**Hand-over after the visit: radio-controlled racing car that rises into a robot**

The customer supplies toy shops and wants a car for children from eight up that turns into a robot at one button and turns back again. Both forms must drive, steer and light up. The child poses the robot's arms by hand, and they stay where they are set. We would build 50,000 a year.

**Size:** as a car, at most 480 mm long and 260 mm wide; as a robot, at least 240 mm tall. Mass at most 1.4 kg. At least 15 mm of ground clearance.

**Play:** indoors and on dry paving.
- At least 2 m/s on a smooth floor.
- Climbs a short 1-in-10 ramp.
- Turns round within 2.2 m as a car.
- Changes form in 2 s or less and holds the pose without power.
- 27 minutes on a charge.

**Rough handling:**
- A hand presses down on the shoulders with 30 N, in either form.
- A child forces the change of form by hand; it must give way and still work afterwards.
- A finger caught between moving parts must feel no more than 20 N.
- The arms take 10 N at the fist.

**Must fit the customer's range:**
- Spare pack: 7.2 V, 600 mAh, six AA Ni-MH cells in a block of 43.5 x 29 x 51 mm, 120 g, on a lead with a two-way SM plug.
- Charger with a 3.5 x 1.35 mm barrel plug.
- 27 MHz hand transmitter.

**Rules:** EN 71-1 and EN IEC 62115. The pack may be reached only with a tool.

**Cost:** 14 US dollars ex works, without transmitter and charger.

**Our side:** a toy factory with its own assembly lines, press shop, moulding shop and toolroom. Within a day's drive are firms for die casting, springs, turned parts, vacuum forming, extrusion, rubber, wire, circuit boards, printing and small motors.

---

**Fold the car, don't rear it up**

The robot has to keep steering, so all four wheels stay on the floor. Rearing the whole car up on its rear axle would lift 1.4 kg about 140 mm ahead of that axle: 1.4 x 9.81 x 0.14 = 1.9 N m, and the front wheels would hang in the air. A figure that stands up from a rigid chassis would steer, but it needs a second floor under it, and the robot stays as long as the car.

I fold the car in the middle. The torso runs 105 mm from a hinge in the nose to the hip, and a thigh runs 89 mm from the hip to a hinge in the rear chassis. Opening the hip by 120 degrees stretches the wheelbase from 166 to 276 mm and lowers the hip from 138 to 60 mm. The bonnet becomes the chest and the cockpit the head. The pack lies in the thigh, where a bay 52.6 mm wide takes its 51 mm.

**One motor for four hinges**

Nose, tail and head must turn as the hip does. A motor for each would add three motors, gear trains and pairs of switches, which would strain the 14 dollars. Three rods do it instead. Two run from cranks on the hip shaft to the nose and the head; the third runs from the torso to the rear chassis. Nose and chassis are level at both ends of the stroke. The head turns back only 30 of the torso's 50 degrees, so it leans back 20 degrees in the car, which I accept.

The tail rod works hardest. With 30 N on the shoulders of the car, the rear wheels take 30 x 204 / 276 = 22 N of it, and with the body's own weight about 25 N: 25 N x 56 mm / 11 mm = 127 N of compression. The rods are therefore glass-filled nylon, and this one has a rib and a gusset.

**Lifting, holding and giving way**

Torso, head and arms weigh about 0.4 kg, and the shoulders rise 118 mm: 0.4 x 9.81 x 0.118 = 0.46 J over 2.09 rad, or 0.22 N m on average. The start from the flat car is hardest: there the shoulders rise 83 mm per radian, which asks 0.4 x 9.81 x 0.083 = 0.33 N m. A size 280 can motor through a worm and two spur stages (40 x 4 x 4 = 640 to 1) is rated at 0.45 N m and turns the hip at 85 degrees a second.

A spur train alone would need a brake to hold the pose. The single-start worm has a lead angle of 4.8 degrees and holds while friction stays above about 0.08.

A worm can't yield to a child, so a sprung toothed clutch slips at 1.4 to 1.7 N m. In the robot the shoulders sink about 34 mm per radian of hip, because the rods let nose and chassis tip a little as the fold starts to open. The hand's 30 N and the 4 N that torso, head and arms add ask 34 N x 0.034 m = 1.16 N m. A sixth more makes 1.35 N m, because the weight is estimated and the shoulders sink faster if the lift stops a few degrees short. A clutch that slipped from 1 N m would leave the hand only 1.0 / 0.034 - 4 = 25 N. In the car the same push asks 30 x 0.083 = 2.5 N m, so the clutch slips, and the torso settles onto a stop.

The lift's gears and the hip hubs must bear the 1.7 N m. The hip gear's teeth carry 1.7 / 0.016 = 106 N, which bends their roots with about 50 MPa; acetal yields at about 65. The clutch wheel is 5.5 mm wide, which keeps the worm wheel's nylon pinion near 30 MPa. At 4 mm it would see 42, and moist nylon yields at about 45. The glass-filled hubs bear 24 MPa on the shaft.

Two limit switches end the stroke. The shaft is 5 mm hexagon steel with one corner milled off, so gear, cranks and hubs fit in one position only.

**Rear drive**

Another 280 motor drives the rear axle at 17.6 to 1 (44/10 x 48/12). At 533 rpm the 90 mm tyres run at 2.5 m/s. A 1.4 kg car on the ramp, with a twentieth of its weight as rolling drag, needs 13.7 x 0.15 x 0.045 = 0.09 N m, against 0.19 N m at stall. The continuous rating is 0.03 N m, so ramps must be short. Spur gears also let a child push the car by hand, which a worm would block. The axle is 4 mm hexagon bar in two acetal bushes, and the hexagon keys both wheels.

**Steering that finds its own middle**

A proportional servo with a position sensor costs more than play needs. A size 130 motor pushes the tie rod through a 30 to 1 gear train, and a hairpin spring brings it back. Lugs on the tie rod stop it at 20 degrees. A lever under the nose trims the middle.

The margins are thin. The spring gives 14.7 N mm at the kingpin in the middle, against an estimated 10 to 12 of friction. At full lock, spring and friction ask 29.5 to 31.5 N mm and the motor's peak gives 30, so motor or gearing must give more. The controller then holds the lock at reduced voltage.

**Arms that stay put**

Squeezed O-rings brake the shoulders and elbows. An elbow holds about 0.25 N m where the forearm's weight asks 0.011. Stray grease could cut that to 0.07, which still holds. A shoulder holds 0.28 N m; even 0.1 kg at the fist, 140 mm out, would ask only 0.14.

**What the mouldings are made of**

At 50,000 a year every plastic piece is injection moulded. A vacuum-formed skin would be cheaper to tool, but it has no bosses, hinge bores or bearing seats, so a frame would have to go under it.
- Shells are ABS, mostly with 1.6 mm walls and 1 degree of draft. They are split into halves so that most bores and bosses draw with the mould.
- Wings are polypropylene, which bends in a crash. Tyres are TPE and lenses blue polycarbonate.
- Gears are mostly acetal running against nylon. The clutch pinion is glass-filled nylon.

Notches where the mould's halves shut on each other lean about 3 degrees. Several shells still have sharp inside corners, which raise stress in a fall; they need the thigh's 0.8 mm radius before tooling.

**Bought parts and wiring**

Motors, switches, pins, O-rings, plugs, screws and lamps are catalogue parts. The receiver board sits on the drive case. A nine-lead harness of 3.8 mm crosses the hip near its axis to a small board in the torso, so only one bundle bends there. The drive motor's plug has three ways and the supply's two, so they can't be swapped. With the power switch off, the pack is joined to the charging socket only.

**Building and opening it**

Drive, lift, steering, arms and head are built as units. The body goes together on the left chassis half and is wired while it lies open; then chassis and thigh close. Nose, flanks, arms, head, chest, exhaust, rear wing and wheels follow. The battery door hangs on two hooks and a captive M3 screw in a brass insert. Eighty tapping screws of one size hold most of the rest: slow to drive, but simple to repair.

**Check against the note**

- Length as a car: met, 435 mm of 480. Width: met, 236 mm over the rims and 257 mm with the front wheels at full lock, of 260. Height as a robot: met, 269 mm for 240.
- Mass: estimated at 1.1 kg, to be weighed.
- Ground clearance: met in both forms, 17.5 mm under the front wing. During the change, when the car isn't driven, the wing dips to about 14 mm. That misses the 15: the wing must sit higher, unless the customer exempts the change, which I have yet to ask.
- Drives, steers and lights up in both forms: the layout allows it, but the steering needs more torque, as above.
- Speed: 2.5 m/s by calculation, to be tested. Ramp: to be tested.
- Turning: about 1.9 m if full lock is reached, to be tested.
- Change of form: 1.4 s by calculation, to be tested. Holding without power: to be tested with greased gears.
- Running time: 0.6 Ah / 1.3 A = 27.7 minutes. There is no reserve, and at that current cells usually give less than their rating, so the average draw must come down; to be tested.
- Pack: 51 x 43.5 x 29 mm goes into 52.6 x 43.9 x 31, to be tried. Charger: met, a 3.5 x 1.35 mm socket. 27 MHz: to be tested; the receiver's circuit isn't drawn.
- 30 N on the shoulders: in the robot the clutch holds up to at least 1.4 / 0.034 - 4 = 37 N by calculation, to be tested. In the car to be tested; the tail rod is the piece to watch, and its buckling has to be worked out. Forced fold: the clutch slips, to be tested.
- Finger in the fold: missed near the hip. The thigh begins 31 mm from it, where a single limit of 0.75 N m would allow 24 N. So the controller reverses at 0.5 N m as the torso rises, which is 0.5 / 0.031 = 16 N, and at 0.2 N m as it sinks, when its weight presses too: (0.2 + 0.33) / 0.031 = 17 N. But the motor runs on after the trip, by up to 4.4 degrees if nothing resists. That is 2.4 mm at the finger, and the clutch slips only from 1.4 / 0.031 = 45 N. In the car the fold closes to about 2 mm, between the shoulders and the battery door. How slowly the lift must close to stay below 20 N has to be worked out, and measured in the fold; whether friction alone trips the lower limit has to be tested. Nose, tail and head turn less than the hip, so the lift presses harder there: those gaps must be worked out too.
- Arms, 10 N at the fist: to be tested.
- EN 71-1 and EN IEC 62115: to be tested. The door needs a screwdriver.
- Cost: not costed; the parts list has to be priced. The single lift motor with rods, the worm in place of a brake, and steering without a sensor serve it.

The model below has no cure yet for the motor's run-on against a finger. I won't release it until that is solved.

design.py (build123d, millimetres) builds the pieces and their assembly, and ends with product, the parts list, where each made piece names the folder of its shop programs. Its other words: bodies: what moves as one, the first standing still; joins: how the copies of a body hold; joints: a tree, each at 0 in the pose drawn; flexible: thin and springy; stops: copies that meet at the end of a range; loops: pins that close a linkage; couples: gears, screws, belts and cables; followers: pushed along until they touch; rolls: how it runs on the floor; springs: their two ends; cables: drawn only; order: each copy with the way it comes from, and how far; show: about six seconds of the product at work; along: threaded on before the wire is fixed; window: a spring in windows of both bodies; yearly: how many are made in a year; spec: the ratings, loads, sizes and flows of such a product; drives: what moves each axis. Part 1 of 5:

FILE: design.py
"""Radio-controlled racing car that rises into a robot, standing in robot form. It faces -y; its left hand is at +x."""

import functools
import math

from build123d import *


# Mouldings and screws
WALL = 1.6
RIB = 1.2
DRAFT = 1.0
PIN_DRAFT = 0.6  # bosses, ribs and bores
CORNER_R, ROOT_R = WALL / 2, 0.4  # inside corners between walls, and at the roots of bosses
SHUT_OFF = 3  # the sides of notches, along which the mould's halves shut on each other
PLAY = 0.2  # on the diameter of a moulded running fit
SCREW_D, SCREW_L, SCREW_HEAD = 2.6, 8, 4.9
PILOT_D, CLEAR_D, POST_D, WELL_D = 2.1, 2.9, 5.2, 5.6
SEAT = 1.8  # plastic under a screw's head
FLANGE_D = 8  # head of a flanged screw

# Axes, as (y, z)
FRONT_AXLE, REAR_AXLE = (0, 45), (166, 45)
NOSE_PIN, HIP, TAIL_PIN = (26, 52), (87, 138), (110, 52)
SHOULDER, ELBOW = (100, 222), (55, 187)
KINGPIN_X, STEER_LOCK = 66, 20
HIP_RANGE = 120  # from robot to car
ELBOW_UP, ELBOW_DOWN = 35, 55
ARM_UP, ARM_DOWN = 60, 30

SIDE = Plane.YZ  # outlines in (y, z), heights along x
FRONT = Plane.XZ  # outlines in (x, z), heights along -y
BOTH = (1, -1)


def polar(radius, angle, about=(0, 0)):
    return about[0] + radius * math.cos(math.radians(angle)), about[1] + radius * math.sin(math.radians(angle))


def bearing(a, b):
    """The direction from a to b, in degrees."""
    return math.degrees(math.atan2(b[1] - a[1], b[0] - a[0]))


def crossing(a, reach_a, b, reach_b, side):
    """The point that lies reach_a from a and reach_b from b, left (1) or right (-1) of the line from a to b."""
    span = math.dist(a, b)
    return polar(reach_a, bearing(a, b) + side * math.degrees(math.acos((span**2 + reach_a**2 - reach_b**2) / (2 * span * reach_a))), a)


def lean(height, draft=DRAFT):
    return abs(height) * math.tan(math.radians(draft))


class Around(list):
    """An outline drawn taut round circles (x, y, r), anticlockwise; a negative r is a hollow."""


def circles_of(outline):
    """Corners (x, y) or (x, y, radius), in either sense, as the circles that the outline runs round."""
    if isinstance(outline, Around):
        return outline
    if sum(a[0] * b[1] - b[0] * a[1] for a, b in zip(outline, [*outline[1:], outline[0]])) < 0:
        outline = outline[::-1]
    circles = []
    for k, (x, y, *radius) in enumerate(outline):
        here = Vector(x, y)
        back, on = ((Vector(*p[:2]) - here).normalized() for p in (outline[k - 1], outline[(k + 1) % len(outline)]))
        r = radius[0] if radius else 0
        centre = here + (back + on) * (r / abs(back.cross(on).Z)) if r else here
        circles.append((centre.X, centre.Y, math.copysign(r, on.cross(back).Z)))
    return circles


def stack(outline, levels, at=Plane.XY):
    """A solid on one outline, through levels (height, inset): drafted walls, chamfers and steps, all planes and cones."""
    circles, normals, faces = circles_of(outline), [], []
    for a, b in zip(circles, [*circles[1:], circles[0]]):
        normals.append(Vector(*polar(1, bearing(a, b) - math.degrees(math.acos((a[2] - b[2]) / math.dist(a[:2], b[:2]))))))
    rings = [[] for _ in levels]
    for k, (x, y, r) in enumerate(circles):
        before, after, way = normals[k - 1], normals[k], math.copysign(1, r)
        turn = way * (way * (bearing((0, 0), tuple(after)) - bearing((0, 0), tuple(before))) % 360)
        is_round = r != 0 and all(way * (r - inset) > 0.05 for _, inset in levels)
        ways = (before, before.rotate(Axis.Z, turn / 2), after) if is_round else ((before + after) / (1 + before.dot(after)),)
        for ring, (z, inset) in zip(rings, levels):
            ring.append([Vector(x, y, z) + w * (r - inset) for w in ways])
        if is_round:
            faces += [Face.revolve(Edge.make_line(a[-1][0], b[-1][0]), abs(turn), Axis((x, y, 0), (0, 0, way))) for a, b in zip(rings, rings[1:])]
    for a, b in zip(rings, rings[1:]):
        faces += [Face(Wire.make_polygon([a[k - 1][-1], a[k][0], b[k][0], b[k - 1][-1]])) for k in range(len(a))]
    for ring in (rings[0], rings[-1]):
        faces.append(Face(Wire([e for k, c in enumerate(ring) for e in [Edge.make_line(ring[k - 1][-1], c[0]), *([Edge.make_three_point_arc(*c)] if len(c) > 1 else [])]])))
    return at * closed(faces)


def closed(faces):
    solid = Solid(Shell(faces)).fix()
    return solid if solid.volume > 0 else Solid(solid.wrapped.Reversed())


def prism(outline, start, end, at=Plane.XY, inset=0, draft=DRAFT, edge=0):
    """A drafted extrusion: full size at start, leaning in toward end, where edge is its chamfer."""
    if not edge:
        return stack(outline, [(start, inset), (end, inset + lean(end - start, draft))], at)
    knee = end - math.copysign(edge, end - start)
    return stack(outline, [(start, inset), (knee, inset + lean(knee - start, draft)), (end, inset + lean(knee - start, draft) + edge)], at)


def tub(outline, rim, floor, inset=0, at=Plane.XY, edge=0):
    """The outside of a shell from its rim to its floor, or with an inset the room in it, which runs past the rim."""
    way = math.copysign(1, floor - rim)
    return prism(outline, rim - way * bool(inset), floor - way * inset, at, inset - lean(bool(inset)), edge=max(edge - 0.6 * inset, 0))


def rounded(solid, radius, way):
    """A tub or a pocket whose floor lies toward way, with a radius on all its sharp edges but those of its rim."""
    rim = solid.faces().sort_by(Axis((0, 0, 0), way))[0].edges()
    return solid.fillet(radius, [edge for edge in sharp_edges(solid) if edge not in rim])


def sharp_edges(solid, least=30, sense=1):
    """The edges over which the solid's skin bends by more than so many degrees: outward (1) or into a hollow (-1)."""
    sides = {}
    for face in solid.faces():
        for edge in face.edges():
            sides.setdefault(edge, []).append((face.normal_at(edge @ 0.5), edge % 0.5))
    return [edge for edge, (a, *b) in sides.items() if b and sense * a[0].cross(b[0][0]).dot(a[1]) > math.sin(math.radians(least))]


def inside_corners(solid):
    return sharp_edges(solid, sense=-1)


def boss_roots(solid):
    return [edge for edge in inside_corners(solid) if edge.is_closed]


def box(x0, x1, y0, y1, r=0):
    return [(x0, y0, r), (x1, y0, r), (x1, y1, r), (x0, y1, r)]


def mirrored(half):
    """A whole outline, or set of corners, from its half at +x."""
    return [*half, *((-p[0], *p[1:]) for p in half[::-1] if p[0])]


def handed(points, side):
    return [(side * p[0], *p[1:]) for p in points]


def hexagon(flats, turn=0):
    return [polar(flats / math.sqrt(3), turn + 60 * k) for k in range(6)]


def strip(a, b, width):
    return [polar(width / 2, bearing(a, b) + turn, p) for p, turn in ((a, 90), (a, -90), (b, -90), (b, 90))]


def corner_facet(a, b, rim, floor, draft):
    """What to cut off a corner, from a to b at the rim and running out toward the floor, so that the mould parts along a leaning edge."""
    return prism(strip(*[polar(5, bearing(a, b) - 90, polar(5, bearing(q, p), p)) for p, q in ((a, b), (b, a))], 10), rim, floor, draft=draft)


def spun(profile, centre=(0, 0), at=Plane.XY, angle=360):
    """A profile of (r, height) or (r, height, corner radius), turned about the height axis through centre."""
    wire = stack(profile, [(0, 0), (1, 0)]).faces().sort_by(Axis.Z)[0] if any(len(p) > 2 for p in profile) else Face(Wire.make_polygon(profile))
    return at * (Pos(*centre) * Solid.revolve(Plane.XZ * wire, angle, Axis.Z))


def peg(centre, d, start, end, at=Plane.XY, draft=PIN_DRAFT, tip=0):
    """A drafted pin or bore: d across at start, leaning in toward end, where tip is its chamfer."""
    r = d / 2 - lean(end - start, draft)
    return spun([(0, start), (d / 2, start), *([(r, end - math.copysign(tip, end - start))] if tip else []), (r - tip, end), (0, end)], centre, at)


def bore(centre, d, start, end, at=Plane.XY, mouth=0.3, draft=0):
    """A seat with a lead-in at start."""
    way = math.copysign(1, end - start)
    return spun([(0, start - way * 0.01), (d / 2 + mouth, start - way * 0.01), (d / 2, start + way * mouth), (d / 2 - lean(end - start, draft), end), (0, end)], centre, at)


def faceted(corners, inset=0):
    """The faceted solid over its corners, or the room in it, with each facet moved in by inset."""
    solid = ConvexPolyhedron(corners, mode=Mode.PRIVATE).solid().clean()
    for face in solid.faces() if inset else ():
        solid = solid.split(Plane(face).offset(-inset), Keep.BOTTOM)
    return solid


def plus(*solids):
    add(list(solids))


def minus(*solids):
    add(list(solids), mode=Mode.SUBTRACT)


def within(solid):
    add(solid, mode=Mode.INTERSECT)


def post(spot, joint, root, at=Plane.XY):
    """A boss for a tapping screw, from its root in the wall up to the joint."""
    return peg(spot, POST_D, joint, root, at, -PIN_DRAFT)


def pilot(spot, joint, floor, at=Plane.XY):
    return bore(spot, PILOT_D, joint, floor, at, draft=0.55)


def well(spot, joint, root, at=Plane.XY):
    """The boss that a screw's head sits in, from its root in the wall down to the joint."""
    return peg(spot, WELL_D + 2 * RIB, joint, root, at, -PIN_DRAFT)


def well_hole(spot, joint, mouth, at=Plane.XY):
    way = math.copysign(1, mouth - joint)
    seat = joint + way * SEAT
    return spun([(0, joint - way), (CLEAR_D / 2, joint - way), (CLEAR_D / 2, seat), (WELL_D / 2, seat), (WELL_D / 2 + lean(mouth - seat, PIN_DRAFT), mouth), (0, mouth)], spot, at)


def clear_hole(spot, start, end, at=Plane.XY):
    return peg(spot, CLEAR_D, start, end, at, 0)


def teeth(count, module, start, end, turn=0, shift=0, only=None, draft=0):
    """Involute teeth of 20 degrees with their backlash; one tooth points along turn. only: a sector of so many teeth to each side."""
    pitch = module * count / 2
    base, tip, root = pitch * math.cos(math.radians(20)), pitch + module * (1 + shift), pitch - module * (1.25 - shift)
    involute = lambda r: math.tan(a := math.acos(min(base / r, 1))) - a
    half = lambda r: math.degrees((math.pi / 2 + 2 * shift * math.tan(math.radians(20)) - BACKLASH) / count + involute(pitch) - involute(r))
    low = max(base, root)
    flank = (low, (2 * low + tip) / 3, tip)
    middles = [turn + k * 360 / count for k in (range(-only, only + 1) if only else range(count))]
    edges, gaps = [], []
    for middle in middles:
        up, down = ([polar(r, middle + s * half(r)) for r in flank] for s in (-1, 1))
        feet = [polar(root, middle + s * half(low)) for s in (-1, 1)]
        edges += [Edge.make_three_point_arc(*up), Edge.make_line(up[-1], down[-1]), Edge.make_three_point_arc(*down)]
        edges += [Edge.make_line(foot, f[0]) for foot, f in zip(feet, (up, down)) if low > root]
        gaps += feet
    gaps += [(0, 0), (0, 0)] if only else []
    edges += [Edge.make_line(a, b) for a, b in zip(gaps[1::2], [*gaps[2::2], gaps[0]])]
    outline = Face(Wire.combine(edges)[0])
    return Pos(0, 0, start) * (Solid.extrude_taper(outline, (0, 0, end - start), draft) if draft else Solid.extrude(outline, (0, 0, end - start)))


def gate_well(r, face, way=1):
    """Sinks the gate's scar under a face that looks up (1) or down (-1)."""
    return peg((r, 0), 2.6, face + way * 0.1, face - way * 0.45, draft=10)


def meshing(driver, driver_teeth, driver_turn, wheel, wheel_teeth):
    """The turn at which a wheel's gap meets its driver's tooth."""
    line = bearing(driver, wheel)
    return (line + 180 + (180 + (line - driver_turn) * driver_teeth) / wheel_teeth) % (360 / wheel_teeth)


def ring(inner, outer, start, end, centre=(0, 0), at=Plane.XY, draft=PIN_DRAFT):
    """A ring between two radii that narrows from start to end."""
    slim = lean(end - start, draft)
    return spun([(inner, start), (outer, start), (outer - slim, end), (inner + slim, end)], centre, at)


def other_hand(part):
    with BuildPart() as twin:
        add(mirror(part, Plane.YZ, mode=Mode.PRIVATE))
    return twin.part


BACKLASH = 0.14  # taken off each tooth, in modules
SHIFT = 0.25  # on pinions, and off their wheels
GEAR_PIN_D, CLUTCH_PIN_D, ROD_PIN_D, CRANK_PIN_D, TAIL_ROD_PIN_D, HINGE_PIN_D = 2, 3, 3, 4, 6, 4
PIN_PLAY = 0.04  # a gear's pin in its seats

# ---------------------------------------------------------------- bought parts
MOTOR_SHAFT = 2
MOTOR_130 = dict(d=20.1, flats=15.1, body=25, cap=5, tabs=3, shaft=9, boss=6.1, boss_h=1.6)
MOTOR_280 = dict(d=24.2, flats=18.3, body=30.8, cap=6, tabs=3.5, shaft=10, boss=8, boss_h=2)
LIMIT_L, LIMIT_H, LIMIT_T, LIMIT_PITCH, LIMIT_FREE, LIMIT_TRAVEL = 13, 6.5, 5.8, 6.5, 7.3, 2.1
SWITCH_L, SWITCH_W, SWITCH_H, SWITCH_TRAVEL = 12.7, 6.9, 8, 4
CELL_D, CELL_L = 14.5, 51  # IEC AA cells in their sleeve
PLUG_W, PLUG_H = 6.4, 5.2
AXLE_SCREW_D, AXLE_SCREW_L, TIE_BUNDLE = 2, 6, 10.8
DOOR_SCREW_D, DOOR_SCREW_L, DOOR_THREAD, INSERT_D, INSERT_L, KEEPER_D, KEEPER_T = 3, 10, 3.8, 4, 4, 6, 0.6
JACK_W, JACK_H, JACK_L, JACK_FRONT, JACK_AXIS, JACK_DEEP, JACK_SLEEVE = 6.4, 6.5, 11.5, 10.8, 3.6, 8.5, 5  # for a barrel plug of 3.5 x 1.35
# JST PH (2 A) and XH (3 A): from the last pin to the housing's end; how far the plug stands proud; a standing socket's middle, and a lying one's mouth, from its pins
JST = {"PH": dict(pitch=2, end=1.95, thick=4.5, deep=6, proud=2, middle=0.55, mouth=6.25), "XH": dict(pitch=2.5, end=2.45, thick=6.1, deep=7, proud=2.8, middle=0.5, mouth=9.2)}
JST_WALL, JST_FLOOR, JST_KEY, JST_GRIP = 0.55, 1.4, 0.8, 0.02
HARNESS_D = 3.8  # four leads of 1.2 (24 AWG) and five of 0.8 (28 AWG)
CLIP_D, CLIP_T = 5, 0.7  # E-clip DIN 6799: groove and thickness


def make_motor(size):
    with BuildPart() as motor:
        for top, length, less in ((0, size["body"] - size["cap"], 0), (size["cap"] - size["body"], size["cap"], 1)):
            with BuildSketch(Plane.XY.offset(top)):
                Circle((size["d"] - less) / 2)
                Rectangle(size["d"] + 1, size["flats"] - less, mode=Mode.INTERSECT)
            extrude(amount=-length)
        fillet(motor.faces().sort_by(Axis.Z)[-1].edges(), 0.9)
        plus(peg((0, 0), size["boss"], 0, size["boss_h"], draft=0), peg((0, 0), size["boss"], -size["body"], -size["body"] - size["tabs"] / 2, draft=0))
        with Locations(*[(s * size["d"] * 0.33, 0, -size["body"] - size["tabs"] / 2) for s in BOTH]):
            Box(0.4, size["d"] * 0.1, size["tabs"])
        minus(peg((0, 0), MOTOR_SHAFT + 0.04, -size["boss_h"] - 1, size["boss_h"] + 1, draft=0))
    return motor.part


def make_motor_shaft(size):
    return peg((0, 0), MOTOR_SHAFT, -size["boss_h"] - 0.9, size["shaft"], draft=0, tip=0.2)


def make_capacitor(size):
    """Axial ceramic, its leads cropped to lie between a motor's terminals."""
    half, z = size["d"] * 0.33 - 0.2, -size["body"] - size["tabs"] / 2 - 1.3
    return spun([(0, -half), (0.2, -half), (0.2, -1.9), (1.25, -1.9, 0.6), (1.25, 1.9, 0.6), (0.2, 1.9), (0.2, half), (0, half)], (0, z), SIDE)


def make_capacitor_280():
    return make_capacitor(MOTOR_280)


def make_capacitor_130():
    return make_capacitor(MOTOR_130)


def make_cable_tie():
    """Closed round a bundle that runs along z."""
    r = TIE_BUNDLE / 2
    with BuildPart() as tie:
        plus(ring(r, r + 1, -1.25, 1.25, draft=0), prism(box(r + 0.3, r + 3.9, -2.5, 2.5, 0.8), -2.35, 2.35, draft=0))
    return tie.part


def make_e_clip():
    """DIN 6799; it opens toward +x."""
    with BuildPart() as clip:
        plus(ring(CLIP_D / 2, 5.65, 0, CLIP_T, draft=0))
        minus(prism([(0, -2.05), (2, -2.05), (6, -3.4), (6, 3.4), (2, 2.05), (0, 2.05)], -1, 2, draft=0))
    return clip.part


def make_axle_screw():
    """ISO 7045."""
    with BuildPart() as screw:
        plus(spun([(0, -AXLE_SCREW_L), (0.8, -AXLE_SCREW_L), (AXLE_SCREW_D / 2, 0.2 - AXLE_SCREW_L), (AXLE_SCREW_D / 2, 0), (2, 0), (2, 0.9), (1.35, 1.6), (0, 1.6)]))
        with Locations((0, 0, 1.6)):
            Box(2, 0.5, 1.6, mode=Mode.SUBTRACT)
            Box(0.5, 2, 1.6, mode=Mode.SUBTRACT)
    return screw.part


def make_screw(length=SCREW_L, head=SCREW_HEAD):
    """A pan-head tapping screw; a larger head is a flange under the pan."""
    r, pan = SCREW_D / 2, SCREW_HEAD / 2
    flange = [(head / 2, 0), (head / 2, 0.6), (pan, 0.6)] if head > SCREW_HEAD else [(pan, 0)]
    with BuildPart() as screw:
        plus(spun([(0, -length), (0.25, -length), (r, 2.08 - length), (r, 0), *flange, (pan, 1.25), (1.65, 2.16), (0, 2.16)]))
        with Locations((0, 0, 2.16)):
            Box(2.4, 0.6, 2, mode=Mode.SUBTRACT)
            Box(0.6, 2.4, 2, mode=Mode.SUBTRACT)
    return screw.part


def make_pin(d, length):
    """ISO 2338."""
    return spun([(0, 0), (0.4 * d, 0), (d / 2, 0.1 * d), (d / 2, length - 0.1 * d), (0.4 * d, length), (0, length)])


def make_o_ring(inside, cord):
    return Solid.make_torus((inside + cord) / 2, cord / 2)


def make_led():
    with BuildPart() as led:
        plus(spun([(0, 0), (1.9, 0), (1.9, 1), (1.5, 1), (1.5, 5.16, 1.4), (0, 5.16)]))
        with Locations((-1.27, 0, -2), (1.27, 0, -2)):
            Box(0.46, 0.5, 4)
    return led.part


def make_limit_switch():
    with BuildPart() as case:
        with Locations((0, LIMIT_H / 2 - 1.5, LIMIT_T / 2)):
            Box(LIMIT_L, LIMIT_H, LIMIT_T)
        chamfer(case.edges().filter_by(Axis.Z), 0.4)
        with Locations(*[(x, -2.3, LIMIT_T / 2) for x in (-5.08, 0, 5.08)]):
            Box(0.5, 1.6, 1.2)
        minus(*[peg((s * LIMIT_PITCH / 2, 0), 2, -1, LIMIT_T + 1, draft=0) for s in BOTH], peg((0, LIMIT_T / 2), 1.7, -1, -5.2, FRONT, 0))
    return case.part


def make_limit_plunger():
    return spun([(0, -3.3), (0.8, -3.3), (0.8, -LIMIT_FREE, 0.75), (0, -LIMIT_FREE)], (0, LIMIT_T / 2), FRONT)


def make_switch():
    with BuildPart() as body:
        with Locations((0, 0, SWITCH_H / 2)):
            Box(SWITCH_L, SWITCH_W, SWITCH_H)
        with Locations((0, 0, SWITCH_H)):
            Box(4.2 + SWITCH_TRAVEL, 3.2, 2, mode=Mode.SUBTRACT)
        with Locations(*[(x, 0, -1.2) for x in (-4.7, 0, 4.7)]):
            Box(1.2, 0.4, 4)
    return body.part


def make_switch_lever():
    return prism(box(-SWITCH_TRAVEL / 2 - 2, -SWITCH_TRAVEL / 2 + 2, -1.5, 1.5), SWITCH_H - 0.95, SWITCH_H + 4, draft=0)


def make_battery():
    """Six cells, three by two, in shrink film."""
    return prism(box(-1.5 * CELL_D, 1.5 * CELL_D, -CELL_D, CELL_D, CELL_D / 2 - 0.1), -CELL_L / 2, CELL_L / 2, draft=0)


def make_battery_socket():
    """A two-way JST SM housing, along x; its key and latch are left off"""
    with BuildPart() as socket:
        plus(prism(box(-4, 10, -PLUG_W / 2, PLUG_W / 2), 0, PLUG_H, draft=0))
        minus(prism(box(-5, 1, 0.8 - PLUG_W / 2, PLUG_W / 2 - 0.8), 0.8, PLUG_H - 0.8, draft=0))
    return socket.part


def make_battery_plug():
    with BuildPart() as plug:
        plus(prism(box(-11, -4, -PLUG_W / 2, PLUG_W / 2), 0, PLUG_H, draft=0), prism(box(-5, 0.9, 0.85 - PLUG_W / 2, PLUG_W / 2 - 0.85), 0.85, PLUG_H - 0.85, draft=0))
    return plug.part


def jst_outline(series, ways, inset=0):
    size = JST[series]
    x, y = (ways - 1) * size["pitch"] / 2 + size["end"] - inset, size["thick"] / 2 - inset
    return box(-x, x, -y, y)


def jst_nose(series, ways, end, grip=0):
    """The part of a plug that is gripped in its socket, with its key."""
    size = JST[series]
    return prism(jst_outline(series, ways, JST_WALL - grip), JST_FLOOR, end, draft=0) + prism(box(-JST_KEY, JST_KEY, 0, size["thick"] / 2), JST_FLOOR + 1, end, draft=0)


def make_socket(series, ways):
    """It opens toward +z; its pins are left off"""
    with BuildPart() as socket:
        plus(prism(jst_outline(series, ways), 0, JST[series]["deep"], draft=0))
        minus(jst_nose(series, ways, JST[series]["deep"] + 1))
    return socket.part


def make_plug(series, ways):
    size = JST[series]
    with BuildPart() as plug:
        plus(jst_nose(series, ways, size["deep"] + 1, JST_GRIP), prism(jst_outline(series, ways, 0.05), size["deep"], size["deep"] + size["proud"], draft=0))
    return plug.part


def make_jack():
    """The plug enters from -y; the tags stand out below z = 0."""
    with BuildPart() as body:
        plus(prism(box(-JACK_W / 2, JACK_W / 2, 0, JACK_H), JACK_FRONT, JACK_FRONT - 2.5, FRONT, draft=0), prism(box(-JACK_W / 2, JACK_W / 2, 0, JACK_AXIS), JACK_FRONT - 1, JACK_FRONT - JACK_L, FRONT, draft=0))
        plus(peg((0, JACK_AXIS), 5.2, JACK_FRONT - 1, JACK_FRONT - JACK_L, FRONT, 0))
        minus(peg((0, JACK_AXIS), 3.9, JACK_FRONT + 1, JACK_FRONT - JACK_DEEP, FRONT, 0))
        plus(peg((0, JACK_AXIS), 1.3, JACK_FRONT - JACK_DEEP, JACK_FRONT - 1, FRONT, 0, 0.3), *[prism(box(-0.8, 0.8, y - 0.15, y + 0.15), 0, -3, draft=0) for y in (0, -JACK_SLEEVE)])
    return body.part


def make_door_screw():
    """A pan head on a waist, along which its keeper slides."""
    r, waist = DOOR_SCREW_D / 2, DOOR_THREAD - DOOR_SCREW_L
    with BuildPart() as screw:
        plus(spun([(0, -DOOR_SCREW_L), (r - 0.35, -DOOR_SCREW_L), (r, 0.35 - DOOR_SCREW_L), (r, waist), (1.1, waist + 0.2), (1.1, 0), (2.8, 0), (2.8, 1.1), (1.6, 2.4), (0, 2.4)]))
        with Locations((0, 0, 2.4)):
            Box(3, 0.7, 2.6, mode=Mode.SUBTRACT)
            Box(0.7, 3, 2.6, mode=Mode.SUBTRACT)
    return screw.part


def make_door_keeper():
    return ring(1.15, KEEPER_D / 2, 0, -KEEPER_T, draft=0)


def make_insert():
    return ring(DOOR_SCREW_D / 2, INSERT_D / 2, 0, -INSERT_L, draft=0)


# ---------------------------------------------------------------- wheels
TYRE_R, TYRE_W, TYRE_WALL, BEAD_R = 45, 46, 1.5, 36
BEAD_GRIP = 1  # the tyre is stretched over its rim
BEAD_W, BEAD_LIP, BEAD_SINK = 2, 1.2, 1.2  # each bead lies in a groove of the rim: its width, the flanges' thickness and the outer groove's depth
WHEEL_X = 235 / 2 - TYRE_W  # inner face of each tyre
GROOVES, GROOVE_PITCH, GROOVE_W, GROOVE_DEPTH = 5, 6.5, 2, 0.55
SPOKE_PAIRS, DISH_R, HUB_FACE = 6, 31, 37
STUB_ROOT_D, STUB_D, STUB_STEP, STUB_END = 9.4, 6.2, 14.5, 27  # the stub's two journals, and where they end from the tyre's inner face; it yields at 190 N on the wheel
AXLE_FLATS, AXLE_IN = 4, 24  # hexagon bar and how far it enters each wheel


def tyre_room():
    """What the mould's core fills."""
    inner, outer, top = BEAD_R + 0.2 - BEAD_GRIP, BEAD_R - BEAD_SINK - BEAD_GRIP, TYRE_W + 0.2 - BEAD_LIP
    return [(0, -1), (inner, -1), (inner, BEAD_W), (TYRE_R - TYRE_WALL - 0.9, BEAD_W, 2), (TYRE_R - TYRE_WALL, 9), (TYRE_R - TYRE_WALL, TYRE_W - 9), (TYRE_R - TYRE_WALL - 0.9, TYRE_W - BEAD_W, 2),
            (BEAD_R + 1.6, TYRE_W - BEAD_W), (BEAD_R + 0.6, top - BEAD_W), (outer, top - BEAD_W), (outer, top), (BEAD_R + 0.1, top), (BEAD_R + 0.2, TYRE_W + 1), (0, TYRE_W + 1)]


def make_tyre():
    with BuildPart() as tyre:
        plus(spun([(BEAD_R - 3, 0), (TYRE_R - 1, 0, 3.5), (TYRE_R, 8, 20), (TYRE_R, TYRE_W - 8, 20), (TYRE_R - 1, TYRE_W, 3.5), (BEAD_R - 3, TYRE_W)]))
        minus(spun(tyre_room()))
        for k in range(GROOVES):
            z = TYRE_W / 2 + (k - (GROOVES - 1) / 2) * GROOVE_PITCH
            minus(spun([(TYRE_R - GROOVE_DEPTH, z - GROOVE_W / 4), (TYRE_R + GROOVE_DEPTH, z - GROOVE_W * 3 / 4), (TYRE_R + GROOVE_DEPTH, z + GROOVE_W * 3 / 4), (TYRE_R - GROOVE_DEPTH, z + GROOVE_W / 4)]))
    return tyre.part


@functools.cache
def rim_dish():
    """Barrel with a groove for each bead, dished face with six pairs of spokes, and the ribs behind them."""
    lip, top = BEAD_R + 1.4, TYRE_W + 0.3 - BEAD_LIP
    inner_groove = [(lip, -BEAD_LIP), (lip, 0), (BEAD_R + 0.5, 0), (BEAD_R + 0.5, BEAD_W + 0.1), (lip, BEAD_W + 0.2), (lip, BEAD_W + 0.8), (BEAD_R + 0.45, BEAD_W + 1.8)]
    outer_groove = [(BEAD_R + 0.08, top - BEAD_W - 0.2), (BEAD_R - BEAD_SINK, top - BEAD_W - 0.15), (BEAD_R - BEAD_SINK, top - 0.05), (BEAD_R + 0.05, top), (BEAD_R + 0.03, TYRE_W + 0.3, 0.5)]
    with BuildPart() as rim:
        plus(spun([(BEAD_R - 0.7, -BEAD_LIP), *inner_groove, *outer_groove, (DISH_R + 2, TYRE_W + 0.3), (DISH_R + 1.5, TYRE_W - 1.5, CORNER_R),
                   (DISH_R, TYRE_W - 1.5), (DISH_R - 1, HUB_FACE + 2, CORNER_R), (9, HUB_FACE - 1, CORNER_R), (8, HUB_FACE + 1), (0, HUB_FACE + 1), (0, HUB_FACE - 2.6), (9, HUB_FACE - 2.6),
                   (DISH_R + 0.5, HUB_FACE + 0.4), (DISH_R + 1.3, TYRE_W - 4.4), (BEAD_R - 1.15, TYRE_W - 4.4, CORNER_R)]))
        window = [(14, 0, 0.6), (*polar(DISH_R - 1.8, -17), 0.8), (DISH_R - 1.6, 0), (*polar(DISH_R - 1.8, 17), 0.8)]
        slot = [(12, -0.6), (DISH_R - 2, -1.5), (DISH_R - 2, 1.5), (12, 0.6)]
        for k in range(SPOKE_PAIRS):
            turn = k * 360 / SPOKE_PAIRS
            minus(Rot(0, 0, turn) * prism(window, HUB_FACE - 4, TYRE_W, draft=-3), Rot(0, 0, turn + 180 / SPOKE_PAIRS) * prism(slot, HUB_FACE - 4, TYRE_W, draft=-3))
        root = BEAD_R - 0.7
        section = [(x, s * y, *r) for s in BOTH for x, y, *r in ((DISH_R - 3, 0.5), (root, 0.5, 1), (root, 1.8), (root + 0.2, 1.8))[::s]]  # with a radius to each side of its root
        web = prism(section, 3, TYRE_W - 4, draft=-PIN_DRAFT) & prism([(DISH_R - 1, 24), (BEAD_R - 0.8, 3), (BEAD_R - 0.4, 3), (BEAD_R - 0.6, TYRE_W - 4), (DISH_R + 1, TYRE_W - 4), (DISH_R - 1.4, HUB_FACE + 0.9)], -3, 3, FRONT, draft=0)
        spoke = faceted([(r, s * (0.45 + lean(z - 18, PIN_DRAFT)), z) for s in BOTH for r, z in ((4.2, 18), (DISH_R, 32), (DISH_R, HUB_FACE + 1), (4.2, HUB_FACE - 2.2))])
        plus(*[Rot(0, 0, (k + 0.5) * 360 / SPOKE_PAIRS + 8) * rib for k in range(SPOKE_PAIRS) for rib in (web, spoke)])
    return rim.part


def make_front_rim():
    root, tip, step = (STUB_ROOT_D + PLAY) / 2, (STUB_D + PLAY) / 2, STUB_STEP + 0.3
    with BuildPart() as rim:
        plus(rim_dish(), peg((0, 0), STUB_ROOT_D + 3, 2, HUB_FACE - 2, draft=-0.55))
        minus(spun([(0, 1.9), (root + 0.6, 1.9), (root + lean(step - 2.4, PIN_DRAFT), 2.4), (root, step), (tip + 0.9, step), (tip + lean(STUB_END - step, PIN_DRAFT), step + 0.8), (tip, STUB_END), (0, STUB_END)]))
        minus(peg((0, 0), FLANGE_D + 0.6, STUB_END - 0.3, TYRE_W, draft=-PIN_DRAFT))
    return rim.part


def make_rear_rim():
    with BuildPart() as rim:
        plus(rim_dish(), peg((0, 0), 8.6, -1, STUB_END - 3, draft=-PIN_DRAFT), spun([(0, STUB_END - 3), (4.5, STUB_END - 3), (5.8, STUB_END - 1.5), (6, HUB_FACE - 2), (0, HUB_FACE - 2)]))
        minus(stack([(*corner, 0.2) for corner in hexagon(AXLE_FLATS)], [(-1.1, -0.6), (-0.5, -0.25), (AXLE_IN, -0.02)]))  # keys it to the axle
        minus(peg((0, 0), FLANGE_D + 0.6, STUB_END - 0.3, TYRE_W, draft=-PIN_DRAFT), peg((0, 0), AXLE_SCREW_D + 0.4, AXLE_IN - 1, STUB_END, draft=-PIN_DRAFT))
    return rim.part

# ---------------------------------------------------------------- nose, steering and front wing
NOSE_HALF, NOSE_FRONT, NOSE_BACK = 22.5, -22, 48
NOSE_FLOOR, NOSE_SEAM = 27, 33
NOSE_PLAN = mirrored([(NOSE_HALF, NOSE_FRONT, 3), (NOSE_HALF, NOSE_BACK, 3)])
ARM_PLAN = [(18, -20), (38, -20, 6), (KINGPIN_X - 6.5, -8.5), (KINGPIN_X - 6.5, 5.5), (55, 5.5), (53, 3.5), (18, 3.5)]
ARM_FACET = [(KINGPIN_X - 6.5, 3.9), (KINGPIN_X - 8.1, 5.5)]  # on the corner under each kingpin's ear
ARM_SCREW, NOSE_SCREW, NOSE_JOINT = (52, -3), (9, 36), 60
ARM_BEVEL, ARM_WINDOWS, ARM_WINDOW_TOP = 1.4, [(53.4, 57.2), (61.4, 64.8)], 39.5
SHIELD_ROOT, SHIELD_L, SHIELD_ANGLE, SHIELD_T = (KINGPIN_X - 7.4, -7.9), 7.8, 7.5, 1.3
KNUCKLE_LOW, KNUCKLE_HIGH, TRUNNION_D, ARM_PIN_D = 35, 54, 4, 5.4
STEER_ARM, TIE_LOW, TIE_HIGH = 14, 29, 32  # the steering arms trail
PLATE_HALF, PLATE_SCREWS, PLATE_JOINT = 16, [(9.5, -9), (-9.5, 28)], -3.6
WING_SCREW = (7, -32)
RAIL_X, RAIL_LOW, RAIL_HIGH = 12, 40, 51  # the wing's two T rails in the nose's front wall
TIE_STOP = NOSE_HALF - WALL - 0.2 - STEER_ARM * math.sin(math.radians(STEER_LOCK))  # the tie rod's lugs meet the nose's walls at full lock
STEER_MODULE, STEER_TEETH = 0.5, (8, 40, 9, 54)  # pinion, wheel, its pinion, sector
STEER_MOTOR, SECTOR_PIVOT = (0, 10), (0, -10)
STEER_GEAR = crossing(SECTOR_PIVOT, STEER_MODULE * sum(STEER_TEETH[2:]) / 2, STEER_MOTOR, STEER_MODULE * sum(STEER_TEETH[:2]) / 2, -1)
SECTOR_LOW, STEER_WHEEL_LOW, STEER_WHEEL_HIGH, DECK_LOW, DECK_HIGH = 32.3, 36.2, 38.8, 43, 45
DECK_SCREWS = [(-14, -8), (14, -12)]
TRIM_AT, TRIM_D, TRIM_THROW, SPRING_PEG, SPRING_PEG_D = (0, 5), 8, 1.2, 8.3, 4.8
TRIM_SCREW_R, TRIM_RANGE = 10, 30
TRIM_SCREW = polar(TRIM_SCREW_R, 180, TRIM_AT)
SPRING_WIRE, SPRING_TURNS, SPRING_PITCH, SPRING_LEG = 0.7, 2.5, 0.75, 16
SPRING_SEAT_D, SPRING_SEAT = 9, NOSE_FLOOR + WALL + 0.6  # the coil rests on a collar, which keeps its legs level with the pegs
SPRING_LOW = SPRING_SEAT + SPRING_WIRE / 2
SPRING_PRELOAD = 30  # degrees: at the kingpin the spring gives 14.7 N mm in the middle and 19.5 at lock
NOSE_LUG = (41, NOSE_SEAM)  # where the nose rod pulls
ROD_X, ROD_T = 16.5, 3  # inner face and thickness of the two rods in the torso
SECTOR_MIDDLE = bearing(SECTOR_PIVOT, STEER_GEAR)
STEER_GEAR_TURN = meshing(SECTOR_PIVOT, STEER_TEETH[3], SECTOR_MIDDLE, STEER_GEAR, STEER_TEETH[2])
STEER_PINION_TURN = meshing(STEER_GEAR, STEER_TEETH[1], STEER_GEAR_TURN, STEER_MOTOR, STEER_TEETH[0])


def nose_top(y):
    """The nose rises toward the torso."""
    return 73.5 + y / 4


def arm_top(y):
    return 57 + y / 4


def under(height, drop=0):
    """All that lies below a sloping top."""
    return prism([(-40, 0), (70, 0), (70, height(70) - drop), (-40, height(-40) - drop)], -90, 90, SIDE, draft=0)


def nose_body(inset):
    low = NOSE_SEAM - bool(inset)
    rim = mirrored([(NOSE_HALF + 1, y, low) for y in (NOSE_FRONT - 1, NOSE_BACK + 1)])
    waist = mirrored([(NOSE_HALF - 0.1, NOSE_FRONT + 0.1, nose_top(NOSE_FRONT) - 5), (NOSE_HALF - 0.1, NOSE_BACK - 0.1, nose_top(NOSE_BACK) - 7)])
    waist += mirrored([(NOSE_HALF - 1.4, NOSE_FRONT + 1.4, nose_top(NOSE_FRONT) - 1.4), (NOSE_HALF - 1.4, NOSE_BACK - 2, nose_top(NOSE_BACK) - 3.4)])
    top = mirrored([(NOSE_HALF - 3.5, y, nose_top(y)) for y in (NOSE_FRONT + 3, NOSE_BACK - 6)])
    body = faceted([(x, y, z - 4) for x, y, z in rim] + waist + top, inset) & tub(NOSE_PLAN, NOSE_SEAM, 100, inset - 0.01 * bool(inset))
    bevel = faceted(mirrored([(x, y + dy, arm_top(y + dy) + dz) for x, y in ((38, -20), (70, -2.9), (70, 50)) for dy, dz in ((-30, -30 - ARM_BEVEL), (1 + ARM_BEVEL, 1))]), inset)
    return body.fuse(*[prism(handed(ARM_PLAN, s), low, 70, inset=inset, draft=0.55) & under(arm_top, inset) & bevel for s in BOTH])


def kingpin_ear(side):
    return Around([(side * KINGPIN_X, -0.6, 5.8), (side * (KINGPIN_X - 8), -1.5, 6.6)])


def knuckle_shield(side):
    """It leans back under the kingpin's ear, and its free end leans out as a shut-off."""
    corners = []
    for rise in (0, 25):
        root = [v + lean(rise, PIN_DRAFT) for v in SHIELD_ROOT]
        corners += [(x, y, KNUCKLE_LOW + rise) for x, y in strip(root, polar(SHIELD_L + lean(rise, SHUT_OFF), SHIELD_ANGLE, root), SHIELD_T)]
    return faceted(handed(corners, side))


def make_nose_upper():
    with BuildPart() as nose:
        plus(nose_body(0))
        minus(nose_body(WALL))
        shell = nose_body(WALL / 2)
        for s in BOTH:
            plus(prism(box(s * (KINGPIN_X - 7.6), s * (KINGPIN_X - 6.5), -7.9, 4.9), NOSE_SEAM, KNUCKLE_HIGH + 0.2, draft=-0.55))
            minus(corner_facet(*handed(ARM_FACET, s)[::s], NOSE_SEAM, KNUCKLE_HIGH + 0.2, 2.2))
            plus(prism(kingpin_ear(s), KNUCKLE_HIGH + 0.2, 62) & under(arm_top, -0.6))
            plus(knuckle_shield(s) & under(arm_top, -0.3))
            plus(well((s * ARM_SCREW[0], ARM_SCREW[1]), NOSE_SEAM + 5, 60) & shell, post((s * NOSE_SCREW[0], NOSE_SCREW[1]), NOSE_JOINT, 90) & shell)
            plus(*[faceted([(s * x, y + t * w, z) for t in BOTH for x, z, w in ((21, arm_top(y) - 0.8, 0.75), (28, arm_top(y) - 0.8, 0.75), (21, arm_top(y) + 6, 0.55))]) for y in (-7, -1)])
            plus(prism(box(s * 19.4, s * 21.6, NOSE_PIN[0] - 5, NOSE_PIN[0] + 5), NOSE_PIN[1] - 5, 80, draft=-PIN_DRAFT) & shell)  # pad for the hinge pin
            minus(well_hole((s * ARM_SCREW[0], ARM_SCREW[1]), NOSE_SEAM + 5, 62), pilot((s * NOSE_SCREW[0], NOSE_SCREW[1]), NOSE_JOINT, 80))
            minus(bore((s * KINGPIN_X, 0), TRUNNION_D + PLAY, KNUCKLE_HIGH + 0.2, 62))
            minus(*[prism(box(s * x0, s * x1, -15, -5.8), NOSE_SEAM - 1, ARM_WINDOW_TOP, draft=SHUT_OFF) for x0, x1 in ARM_WINDOWS])
        plus(*[prism(box(-0.6, 0.6, y - 2, y + 2), DECK_HIGH + 25.2, 85, draft=-PIN_DRAFT) & shell for y in (STEER_MOTOR[1] - 6, STEER_MOTOR[1] + 6)])  # hold the motor down
        plus(prism(box(-ROD_X + 0.8, -ROD_X + 2.2, NOSE_LUG[0] - 4, NOSE_BACK - 1), NOSE_SEAM, 85, draft=-PIN_DRAFT) & shell)  # shuts the rod's pin in
        plus(*[prism(box(-2.6, 2.6, y, y + 3), nose_top(y) - 0.5, nose_top(y) + 2.8, edge=0.8) for y in range(-3, 35, 5)])  # the ribs that show in the plate's slot
        for x, y in PLATE_SCREWS:
            joint = nose_top(y) + PLATE_JOINT
            plus(well((x, y), joint - SEAT, joint + 6) & shell)
            minus(clear_hole((x, y), joint - 4, joint + 1), peg((x, y), WELL_D, joint, joint + 6, draft=-PIN_DRAFT))
        minus(peg(NOSE_PIN, HINGE_PIN_D + PLAY, -30, 30, SIDE, 0), nose_lug_room())
        minus(prism(box(-ROD_X - ROD_T - 1.3, -ROD_X + 1.3, NOSE_BACK - 3.6, NOSE_BACK + 3), NOSE_SEAM - 1, 54, draft=SHUT_OFF))  # way for the nose rod
        minus(prism(box(-3.6, 3.6, NOSE_BACK - 5, NOSE_BACK + 3), NOSE_SEAM - 1, 58, draft=SHUT_OFF))  # way for the motor's leads
        minus(*[prism(box(s * RAIL_X - 0.95, s * RAIL_X + 0.95, NOSE_FRONT - 1, NOSE_FRONT + 2.4), RAIL_HIGH + 0.3, NOSE_SEAM - 1, draft=-SHUT_OFF) for s in BOTH])
    return nose.part


def nose_lug_room():
    return peg(NOSE_LUG, ROD_PIN_D + 0.1, -NOSE_HALF + 0.7, -NOSE_HALF + 8.9, SIDE, 0)


def nose_tray(inset):
    return tub(NOSE_PLAN, NOSE_SEAM, NOSE_FLOOR, inset, edge=1.5).fuse(*[tub(handed(ARM_PLAN, s), NOSE_SEAM, NOSE_FLOOR, inset, edge=1.5) for s in BOTH])


def make_nose_lower():
    floor = NOSE_FLOOR + WALL
    with BuildPart() as tray:
        plus(nose_tray(0), prism(box(-12, 12, WING_SCREW[1] - 5, NOSE_FRONT + 1, 2), NOSE_FLOOR + SEAT, NOSE_FLOOR))
        minus(nose_tray(WALL))
        for s in BOTH:
            plus(prism(kingpin_ear(s), NOSE_SEAM, NOSE_SEAM - 2.6) - tub(handed(ARM_PLAN, s), NOSE_SEAM, NOSE_FLOOR, 0.8), peg((s * KINGPIN_X, 0), 7.4, NOSE_SEAM - 1, KNUCKLE_LOW - 0.2))
            plus(post((s * ARM_SCREW[0], ARM_SCREW[1]), NOSE_SEAM + 5, floor - 0.1), well((s * NOSE_SCREW[0], NOSE_SCREW[1]), NOSE_JOINT, floor - 0.1))
            minus(pilot((s * ARM_SCREW[0], ARM_SCREW[1]), NOSE_SEAM + 5, floor), well_hole((s * NOSE_SCREW[0], NOSE_SCREW[1]), NOSE_JOINT, NOSE_FLOOR - 1))
            minus(bore((s * KINGPIN_X, 0), TRUNNION_D + PLAY, KNUCKLE_LOW - 0.2, NOSE_FLOOR), clear_hole((s * WING_SCREW[0], WING_SCREW[1]), 20, 40))
            minus(prism(box(s * 19, s * 25, STEER_ARM - 4.6, STEER_ARM + 3.6), floor, NOSE_SEAM + 1, draft=-DRAFT))  # the tie rod leaves here
        plus(*[post(p, DECK_LOW, floor - 0.1) for p in DECK_SCREWS], peg(SECTOR_PIVOT, 4.4, floor - 0.1, SECTOR_LOW - 0.15), peg(STEER_GEAR, 4.4, floor - 0.1, SECTOR_LOW - 0.5))
        plus(peg(SECTOR_PIVOT, SPRING_SEAT_D, floor - 0.1, SPRING_SEAT))
        plus(prism(box(-ROD_X + 0.3, -ROD_X + 3.9, NOSE_LUG[0] - 3.5, NOSE_BACK - 1), NOSE_SEAM, floor - 0.1, draft=0))  # saddle of the rod's pin
        minus(*[pilot(p, DECK_LOW, floor) for p in DECK_SCREWS], *[bore(p, GEAR_PIN_D + PIN_PLAY, z, floor - 0.4) for p, z in ((SECTOR_PIVOT, SECTOR_LOW - 0.15), (STEER_GEAR, SECTOR_LOW - 0.5))])
        plus(post(TRIM_SCREW, NOSE_FLOOR + 8.4, floor - 0.1))
        minus(bore(TRIM_AT, TRIM_D, NOSE_FLOOR, floor + 1), pilot(TRIM_SCREW, NOSE_FLOOR, NOSE_FLOOR + 7.2), nose_lug_room())
        minus(prism(box(-ROD_X - ROD_T - 0.4, -ROD_X + 0.3, NOSE_LUG[0] - 4.5, NOSE_BACK + 1), floor + 0.1, NOSE_SEAM + 1, draft=-DRAFT))
    return tray.part


def make_nose_plate():
    plan = mirrored([(PLATE_HALF - 2.5, NOSE_FRONT - 2.4), (PLATE_HALF + 0.4, NOSE_FRONT + 1), (PLATE_HALF + 0.4, 30), (PLATE_HALF - 3, 39)])
    bevel = faceted(mirrored([(x, y, nose_top(y) + z) for x, ys, z in ((PLATE_HALF + 9, (NOSE_FRONT - 11, 50), -6), (PLATE_HALF - 3, (NOSE_FRONT + 1, 38), 6)) for y in ys]))
    with BuildPart() as plate:
        plus(prism(plan, 66, 95) & under(nose_top, -5) & bevel)
        minus(prism(plan, 65, 95, inset=WALL) & under(nose_top, WALL - 5), under(nose_top) & prism(box(-30, 30, NOSE_FRONT - 0.1, 60), 60, 100, draft=0))
        minus(prism(box(-3.6, 3.6, -4.6, 45, 1), 70, 95, draft=-DRAFT))
        minus(*[prism(handed([(8.6, -26), (8.6, -20), (17, -13), (17, -26)], s), 60, 95, draft=-DRAFT) - under(nose_top, -4.4) for s in BOTH])  # the front corners step down
        minus(*[prism(box(s * 5, s * 13.2, -15, 33, 1), 70, 95, draft=0) - under(nose_top, -4.6) for s in BOTH])
        minus(*[peg((s * x, y), 1.8, nose_top(y) + 4, nose_top(y) + 6, draft=-10) for s in BOTH for x in (7.2, 11) for y in range(-12, 32, 5)])
        for x, y in PLATE_SCREWS:
            plus(post((x, y), nose_top(y) + PLATE_JOINT, nose_top(y) + 6) & under(nose_top, -3.8))
            minus(pilot((x, y), nose_top(y) + PLATE_JOINT, nose_top(y) + 3.2))
    return plate.part


def make_knuckle(side=1):
    """The kingpin stands at x = 0, the stub points outward."""
    step, stub_end = (WHEEL_X + x - KINGPIN_X for x in (STUB_STEP, STUB_END))
    root, tip = STUB_ROOT_D / 2, STUB_D / 2
    stub = [(0, 1), (root + lean(step - 1, PIN_DRAFT), 1), (root, step), (tip + 0.7, step), (tip + lean(stub_end - step, PIN_DRAFT), step + 0.6), (tip, stub_end - 0.3), (tip - 0.3, stub_end), (0, stub_end)]
    with BuildPart() as knuckle:
        plus(peg((0, 0), TRUNNION_D, FRONT_AXLE[1], arm_top(0) + 1.2, draft=0, tip=0.4), peg((0, 0), TRUNNION_D, FRONT_AXLE[1], NOSE_SEAM - 2.6, draft=0, tip=0.4))
        plus(*[prism(box(-5, 5, KNUCKLE_LOW, KNUCKLE_HIGH, 1), 0, t * 2.2, SIDE, draft=0) for t in BOTH])
        plus(*[prism(box(3, STEER_ARM, 42.4, 47), 0, t * 1.8, SIDE, draft=0) for t in BOTH], peg((0, STEER_ARM), ARM_PIN_D, 47, TIE_LOW - 0.3, draft=0, tip=0.3))
        plus(spun([(r, side * x) for r, x in stub], FRONT_AXLE, SIDE))
        minus(pilot(FRONT_AXLE, side * stub_end, side * (stub_end - 11), SIDE), peg(FRONT_AXLE, 5.6, -side * 3, side * (step - 2), SIDE, tip=1))
        minus(pilot((0, STEER_ARM), TIE_LOW - 0.3, 45.5))
    return knuckle.part


def make_knuckle_right():
    return make_knuckle(-1)


def make_tie_rod():
    """Its middle lies at the origin."""
    with BuildPart() as rod:
        plus(prism(box(-KINGPIN_X, KINGPIN_X, -3, 3), TIE_LOW, TIE_HIGH, draft=0), prism(box(-6, 6, -4.2, 4.4, 2), TIE_LOW, TIE_HIGH, draft=0))
        plus(*[peg((s * KINGPIN_X, 0), 8.8, TIE_LOW, 42.2) for s in BOTH], *[prism(box(s * (TIE_STOP - 4), s * TIE_STOP, 0, 6.6), TIE_LOW, TIE_HIGH, draft=0) for s in BOTH])
        minus(*[peg((s * KINGPIN_X, 0), ARM_PIN_D + PLAY, TIE_LOW - 0.1, 43, draft=-PIN_DRAFT) for s in BOTH])
        minus(prism(Around([(0, -0.6, 1.6), (0, 1, 1.6)]), TIE_LOW - 1, TIE_HIGH + 1, draft=0))
    return rod.part


def make_steering_sector():
    reach, top = STEER_ARM - SECTOR_PIVOT[1], SECTOR_LOW + 3
    with BuildPart() as sector:
        plus(teeth(STEER_TEETH[3], STEER_MODULE, SECTOR_LOW, top, SECTOR_MIDDLE, -SHIFT, only=3), peg((0, 0), 5, SECTOR_LOW, DECK_LOW - 0.3))
        plus(prism(Around([(0, 0, 2.7), (0, reach, 2)]), SECTOR_LOW, top, draft=0))
        plus(peg((0, reach), 3, SECTOR_LOW, TIE_LOW + 0.1, draft=0, tip=0.3), peg((0, SPRING_PEG), SPRING_PEG_D, SECTOR_LOW + 1, TIE_LOW - 0.1, draft=0, tip=0.1))
        minus(bore((0, 0), GEAR_PIN_D + 0.1, SECTOR_LOW, DECK_LOW), peg((0, SPRING_PEG), 2.4, TIE_LOW - 0.2, SECTOR_LOW + 1))
    return sector.part


def make_steering_gear():
    with BuildPart() as gear:
        plus(teeth(STEER_TEETH[2], STEER_MODULE, SECTOR_LOW - 0.3, STEER_WHEEL_LOW, 0, SHIFT), teeth(STEER_TEETH[1], STEER_MODULE, STEER_WHEEL_LOW, STEER_WHEEL_HIGH, 0, -SHIFT))
        minus(*[peg((0, 0), GEAR_PIN_D + 0.1, STEER_WHEEL_LOW - 1, end, draft=-PIN_DRAFT) for end in (DECK_LOW, SECTOR_LOW - 1)])
    return gear.part


def motor_pinion(count, module, length):
    with BuildPart() as pinion:
        plus(teeth(count, module, 0, length, 0, SHIFT))
        minus(bore((0, 0), MOTOR_SHAFT - 0.04, 0, length + 1))
    return pinion.part


def make_steering_pinion():
    return motor_pinion(STEER_TEETH[0], STEER_MODULE, 5)


def make_steering_deck():
    mx, my = STEER_MOTOR
    with BuildPart() as deck:
        plus(prism([(-18, -13, 3), (18, -17, 3), (18, 3, 3), (12, my + 9.4, 3), (-12, my + 9.4, 3), (-18, 3, 3)], DECK_LOW, DECK_LOW + SEAT, draft=0))
        plus(prism(box(mx - 11.6, mx + 11.6, my - 9.1, my + 9.1, 3), DECK_LOW + 1, DECK_HIGH + 10, draft=PIN_DRAFT))
        plus(peg(STEER_GEAR, 4.6, DECK_LOW, STEER_WHEEL_HIGH + 0.3))  # sets the gear's end play, and leaves its gate in free air
        minus(prism(box(mx - 10.1, mx + 10.1, my - 7.6, my + 7.6, 1.5), DECK_HIGH, DECK_HIGH + 11, draft=-PIN_DRAFT), peg(STEER_MOTOR, 6.3, DECK_LOW - 1, DECK_HIGH + 1, draft=0))
        minus(*[clear_hole(p, DECK_LOW - 1, DECK_HIGH + 1) for p in DECK_SCREWS], bore(SECTOR_PIVOT, GEAR_PIN_D + 0.1, DECK_LOW, DECK_LOW + 1.4))
        minus(bore(STEER_GEAR, GEAR_PIN_D + 0.2, STEER_WHEEL_HIGH + 0.3, DECK_LOW + 1.4, draft=0.55))
    return deck.part

def make_trim_lever():
    """Turns in the nose's floor and is clamped by a screw through its slot; its eccentric peg shifts the spring's middle"""
    low, ends = NOSE_FLOOR - WALL, (180 - TRIM_RANGE, 180 + TRIM_RANGE)
    slot = [(TRIM_SCREW_R + a * CLEAR_D / 2, z) for a, z in ((-1, low - 1), (1, low - 1), (1, NOSE_FLOOR + 1), (-1, NOSE_FLOOR + 1))]
    with BuildPart() as lever:
        plus(prism(Around([(0, 0, 5.4), (0, 14, 1.6)]), low, NOSE_FLOOR, draft=0), prism(Around([(0, 0, 5), *[(*polar(TRIM_SCREW_R, a), 3.6) for a in (ends[0], 180, ends[1])]]), low, NOSE_FLOOR, draft=0))
        minus(Rot(0, 0, ends[0]) * spun(slot, angle=2 * TRIM_RANGE), *[peg(polar(TRIM_SCREW_R, a), CLEAR_D - 0.04, low - 1, NOSE_FLOOR + 1, draft=0) for a in ends])
        plus(peg((0, 0), TRIM_D - PLAY, NOSE_FLOOR, NOSE_FLOOR + WALL, draft=0, tip=0.2), peg((0, -TRIM_THROW), SPRING_PEG_D, NOSE_FLOOR + WALL, TIE_HIGH + 0.1, draft=0, tip=0.1))
        minus(peg((0, -TRIM_THROW), 2.4, TIE_HIGH + 0.2, NOSE_FLOOR))
    return lever.part


def make_centring_spring():
    """A hairpin round the sector's post; its legs straddle the pegs of sector and trim lever. Its coils are drawn as one sleeve"""
    r, rise = (SPRING_PEG_D + SPRING_WIRE) / 2, SPRING_TURNS * SPRING_PITCH
    with BuildPart() as spring:
        plus(ring(r - SPRING_WIRE / 2, r + SPRING_WIRE / 2, -SPRING_WIRE / 2, rise + SPRING_WIRE / 2, draft=0))
        plus(*[peg(p, SPRING_WIRE - 0.02, 0, -SPRING_LEG, FRONT, 0) for p in ((-r, 0), (r, rise))])
    return spring.part


# The front wing's upper skin, at +x: corners and facets
WING_T = 2
WING_CORNERS = dict(a0=(0, -81, 22.5), a1=(33, -81, 22.5), a2=(80, -88, 22.5), b0=(0, -71, 25), b1=(31, -71, 25), c0=(0, -22.6, 43), c1=(20, -22.6, 43), d=(52, -49, 31),
                    e=(58, -76, 24.6), f=(57, -49, 34.5), g=(66, -51, 33), h=(68.5, -51.2, 36.3), i=(81, -83, 25.5), j=(89, -58.5, 39), k=(100, -81, 31), m=(94, -60, 47), n=(104, -79, 37))
WING_FACETS = ["a0 a1 b1", "a0 b1 b0", "b0 b1 c1", "b0 c1 c0", "b1 d c1", "b1 a1 d", "a1 e d", "a1 a2 e", "e f d", "e g f", "e a2 g", "a2 i g", "g i h", "h i j", "i k j", "j k m", "k n m"]
WING_SPARS, SPAR_BEND, SPAR_T, SPAR_LOW = [(-73.5, 76, -80), (-62, 90, -72), (-51, 88, -63)], 32, 1.9, 17.5  # from tip to tip under the wing: y in the middle, x and y of the end
RAMP_PLAN, RAMP_BEVEL = mirrored([(20, -22.6), (12.5, -77, 10)]), 2


def skin(corners, facets, thickness):
    """A faceted sheet and its mirror image, so thick along z."""
    tops = [[(s * corners[n][0], *corners[n][1:]) for n in f.split()] for f in facets for s in BOTH]
    sides = [frozenset(pair) for top in tops for pair in zip(top, [*top[1:], top[0]])]
    down = lambda p: (p[0], p[1], p[2] - thickness)
    rims = [[a, b, down(b), down(a)] for a, b in (pair for pair in sides if sides.count(pair) == 1)]
    return closed([Face(Wire.make_polygon(p)) for p in [*tops, *([down(p) for p in top] for top in tops), *rims]]).clean()


def ramp(inset):
    top = [(-85, 10), (-85, 22.5 - inset), (-50, 47 - inset, 70), (-20, 57 - inset), (-20, 10)]
    body = (stack(RAMP_PLAN, [(12, inset - 0.6), (60, inset + 3.2)]) & prism(top, -30, 30, SIDE, draft=0)).solid()
    crest = [edge for edge in body.edges() if edge.bounding_box().min.Z > 20 and edge.bounding_box().size.Y > 2 and edge.bounding_box().min.Y < -30]
    return body.chamfer(RAMP_BEVEL - 0.6 * inset, None, crest)


def make_front_wing():
    with BuildPart() as wing:
        plus(skin(WING_CORNERS, WING_FACETS, WING_T), ramp(0) - prism([(-90, 0), (-90, 20), (-71, 24), (-10, 46.7), (-10, 0)], -40, 40, SIDE, draft=0))
        minus(ramp(WALL), prism(box(-40, 40, NOSE_FRONT - 0.6, 0), 0, 70, draft=0))
        plus(prism(mirrored([(33, -80.9), (79.6, -87.8), (79.6, -86), (33, -79.1)]), 21.5, 17.5, draft=2))  # lip under the leading edge
        beneath = skin({name: (x, y, z - WING_T / 2) for name, (x, y, z) in WING_CORNERS.items()}, WING_FACETS, 25) + ramp(WALL / 2)
        beneath &= prism(mirrored([(60, SPAR_LOW), (94, SPAR_LOW + 16), (94, 60)]), 0, 100, FRONT, draft=0)
        plus(*[prism(mirrored([(SPAR_BEND, y0 - SPAR_T / 2), (x, y1 - SPAR_T / 2), (x, y1 + SPAR_T / 2), (SPAR_BEND, y0 + SPAR_T / 2)]), 45, 10, draft=0.55) & beneath for y0, x, y1 in WING_SPARS])
        back, (sx, sy) = NOSE_FRONT - 3.6, WING_SCREW
        webs = [box(-sx, sx, sy - 0.5, sy + 0.5), *[box(s * sx - 0.5, s * sx + 0.5, sy, back + 0.2) for s in BOTH]]
        plus(*[prism(outline, NOSE_FLOOR + 3, 60, draft=-0.55) & ramp(WALL / 2) for outline in webs])  # brace the posts
        for s in BOTH:
            rail = [(2.4, back), (2.4, NOSE_FRONT - 0.1), (0.9, NOSE_FRONT - 0.1), (0.9, NOSE_FRONT + 1.95), (2.4, NOSE_FRONT + 1.95), (2.4, NOSE_FRONT + 3.55)]
            plus(Pos(s * RAIL_X, 0) * prism(mirrored(rail), RAIL_LOW, RAIL_HIGH, draft=PIN_DRAFT))
            plus(post((s * WING_SCREW[0], WING_SCREW[1]), NOSE_FLOOR + SEAT, 60) & ramp(WALL / 2))
            minus(pilot((s * WING_SCREW[0], WING_SCREW[1]), NOSE_FLOOR + SEAT, 48), prism(box(s * 14.5, s * 29, -69.5, -65.5), 20, 32, draft=-2))
            for y, x, z in ((-67, 94.2, 36), (-73, 97.2, 33.8)):  # gussets of the end plate
                plus(faceted([(s * px, y + t * w, pz) for t in BOTH for px, pz, w in ((x - 9, z - 2.6, 0.7), (x - 0.2, z - 0.6, 0.7), (x + 2.6, z + 5.4, 0.5))]))
    return wing.part

# ---------------------------------------------------------------- lift gearbox, cranks and rods
MOTOR_SLANT = 73  # the lift motor lies along the chest
WORM_MODULE, WORM_D, WORM_WHEEL = 0.6, 7.2, 40  # one start, lead angle 4.8 degrees: it holds the pose
WORM_WHEEL_GATE = 8.5  # on the wheel's flat side, outside the pad that it runs on
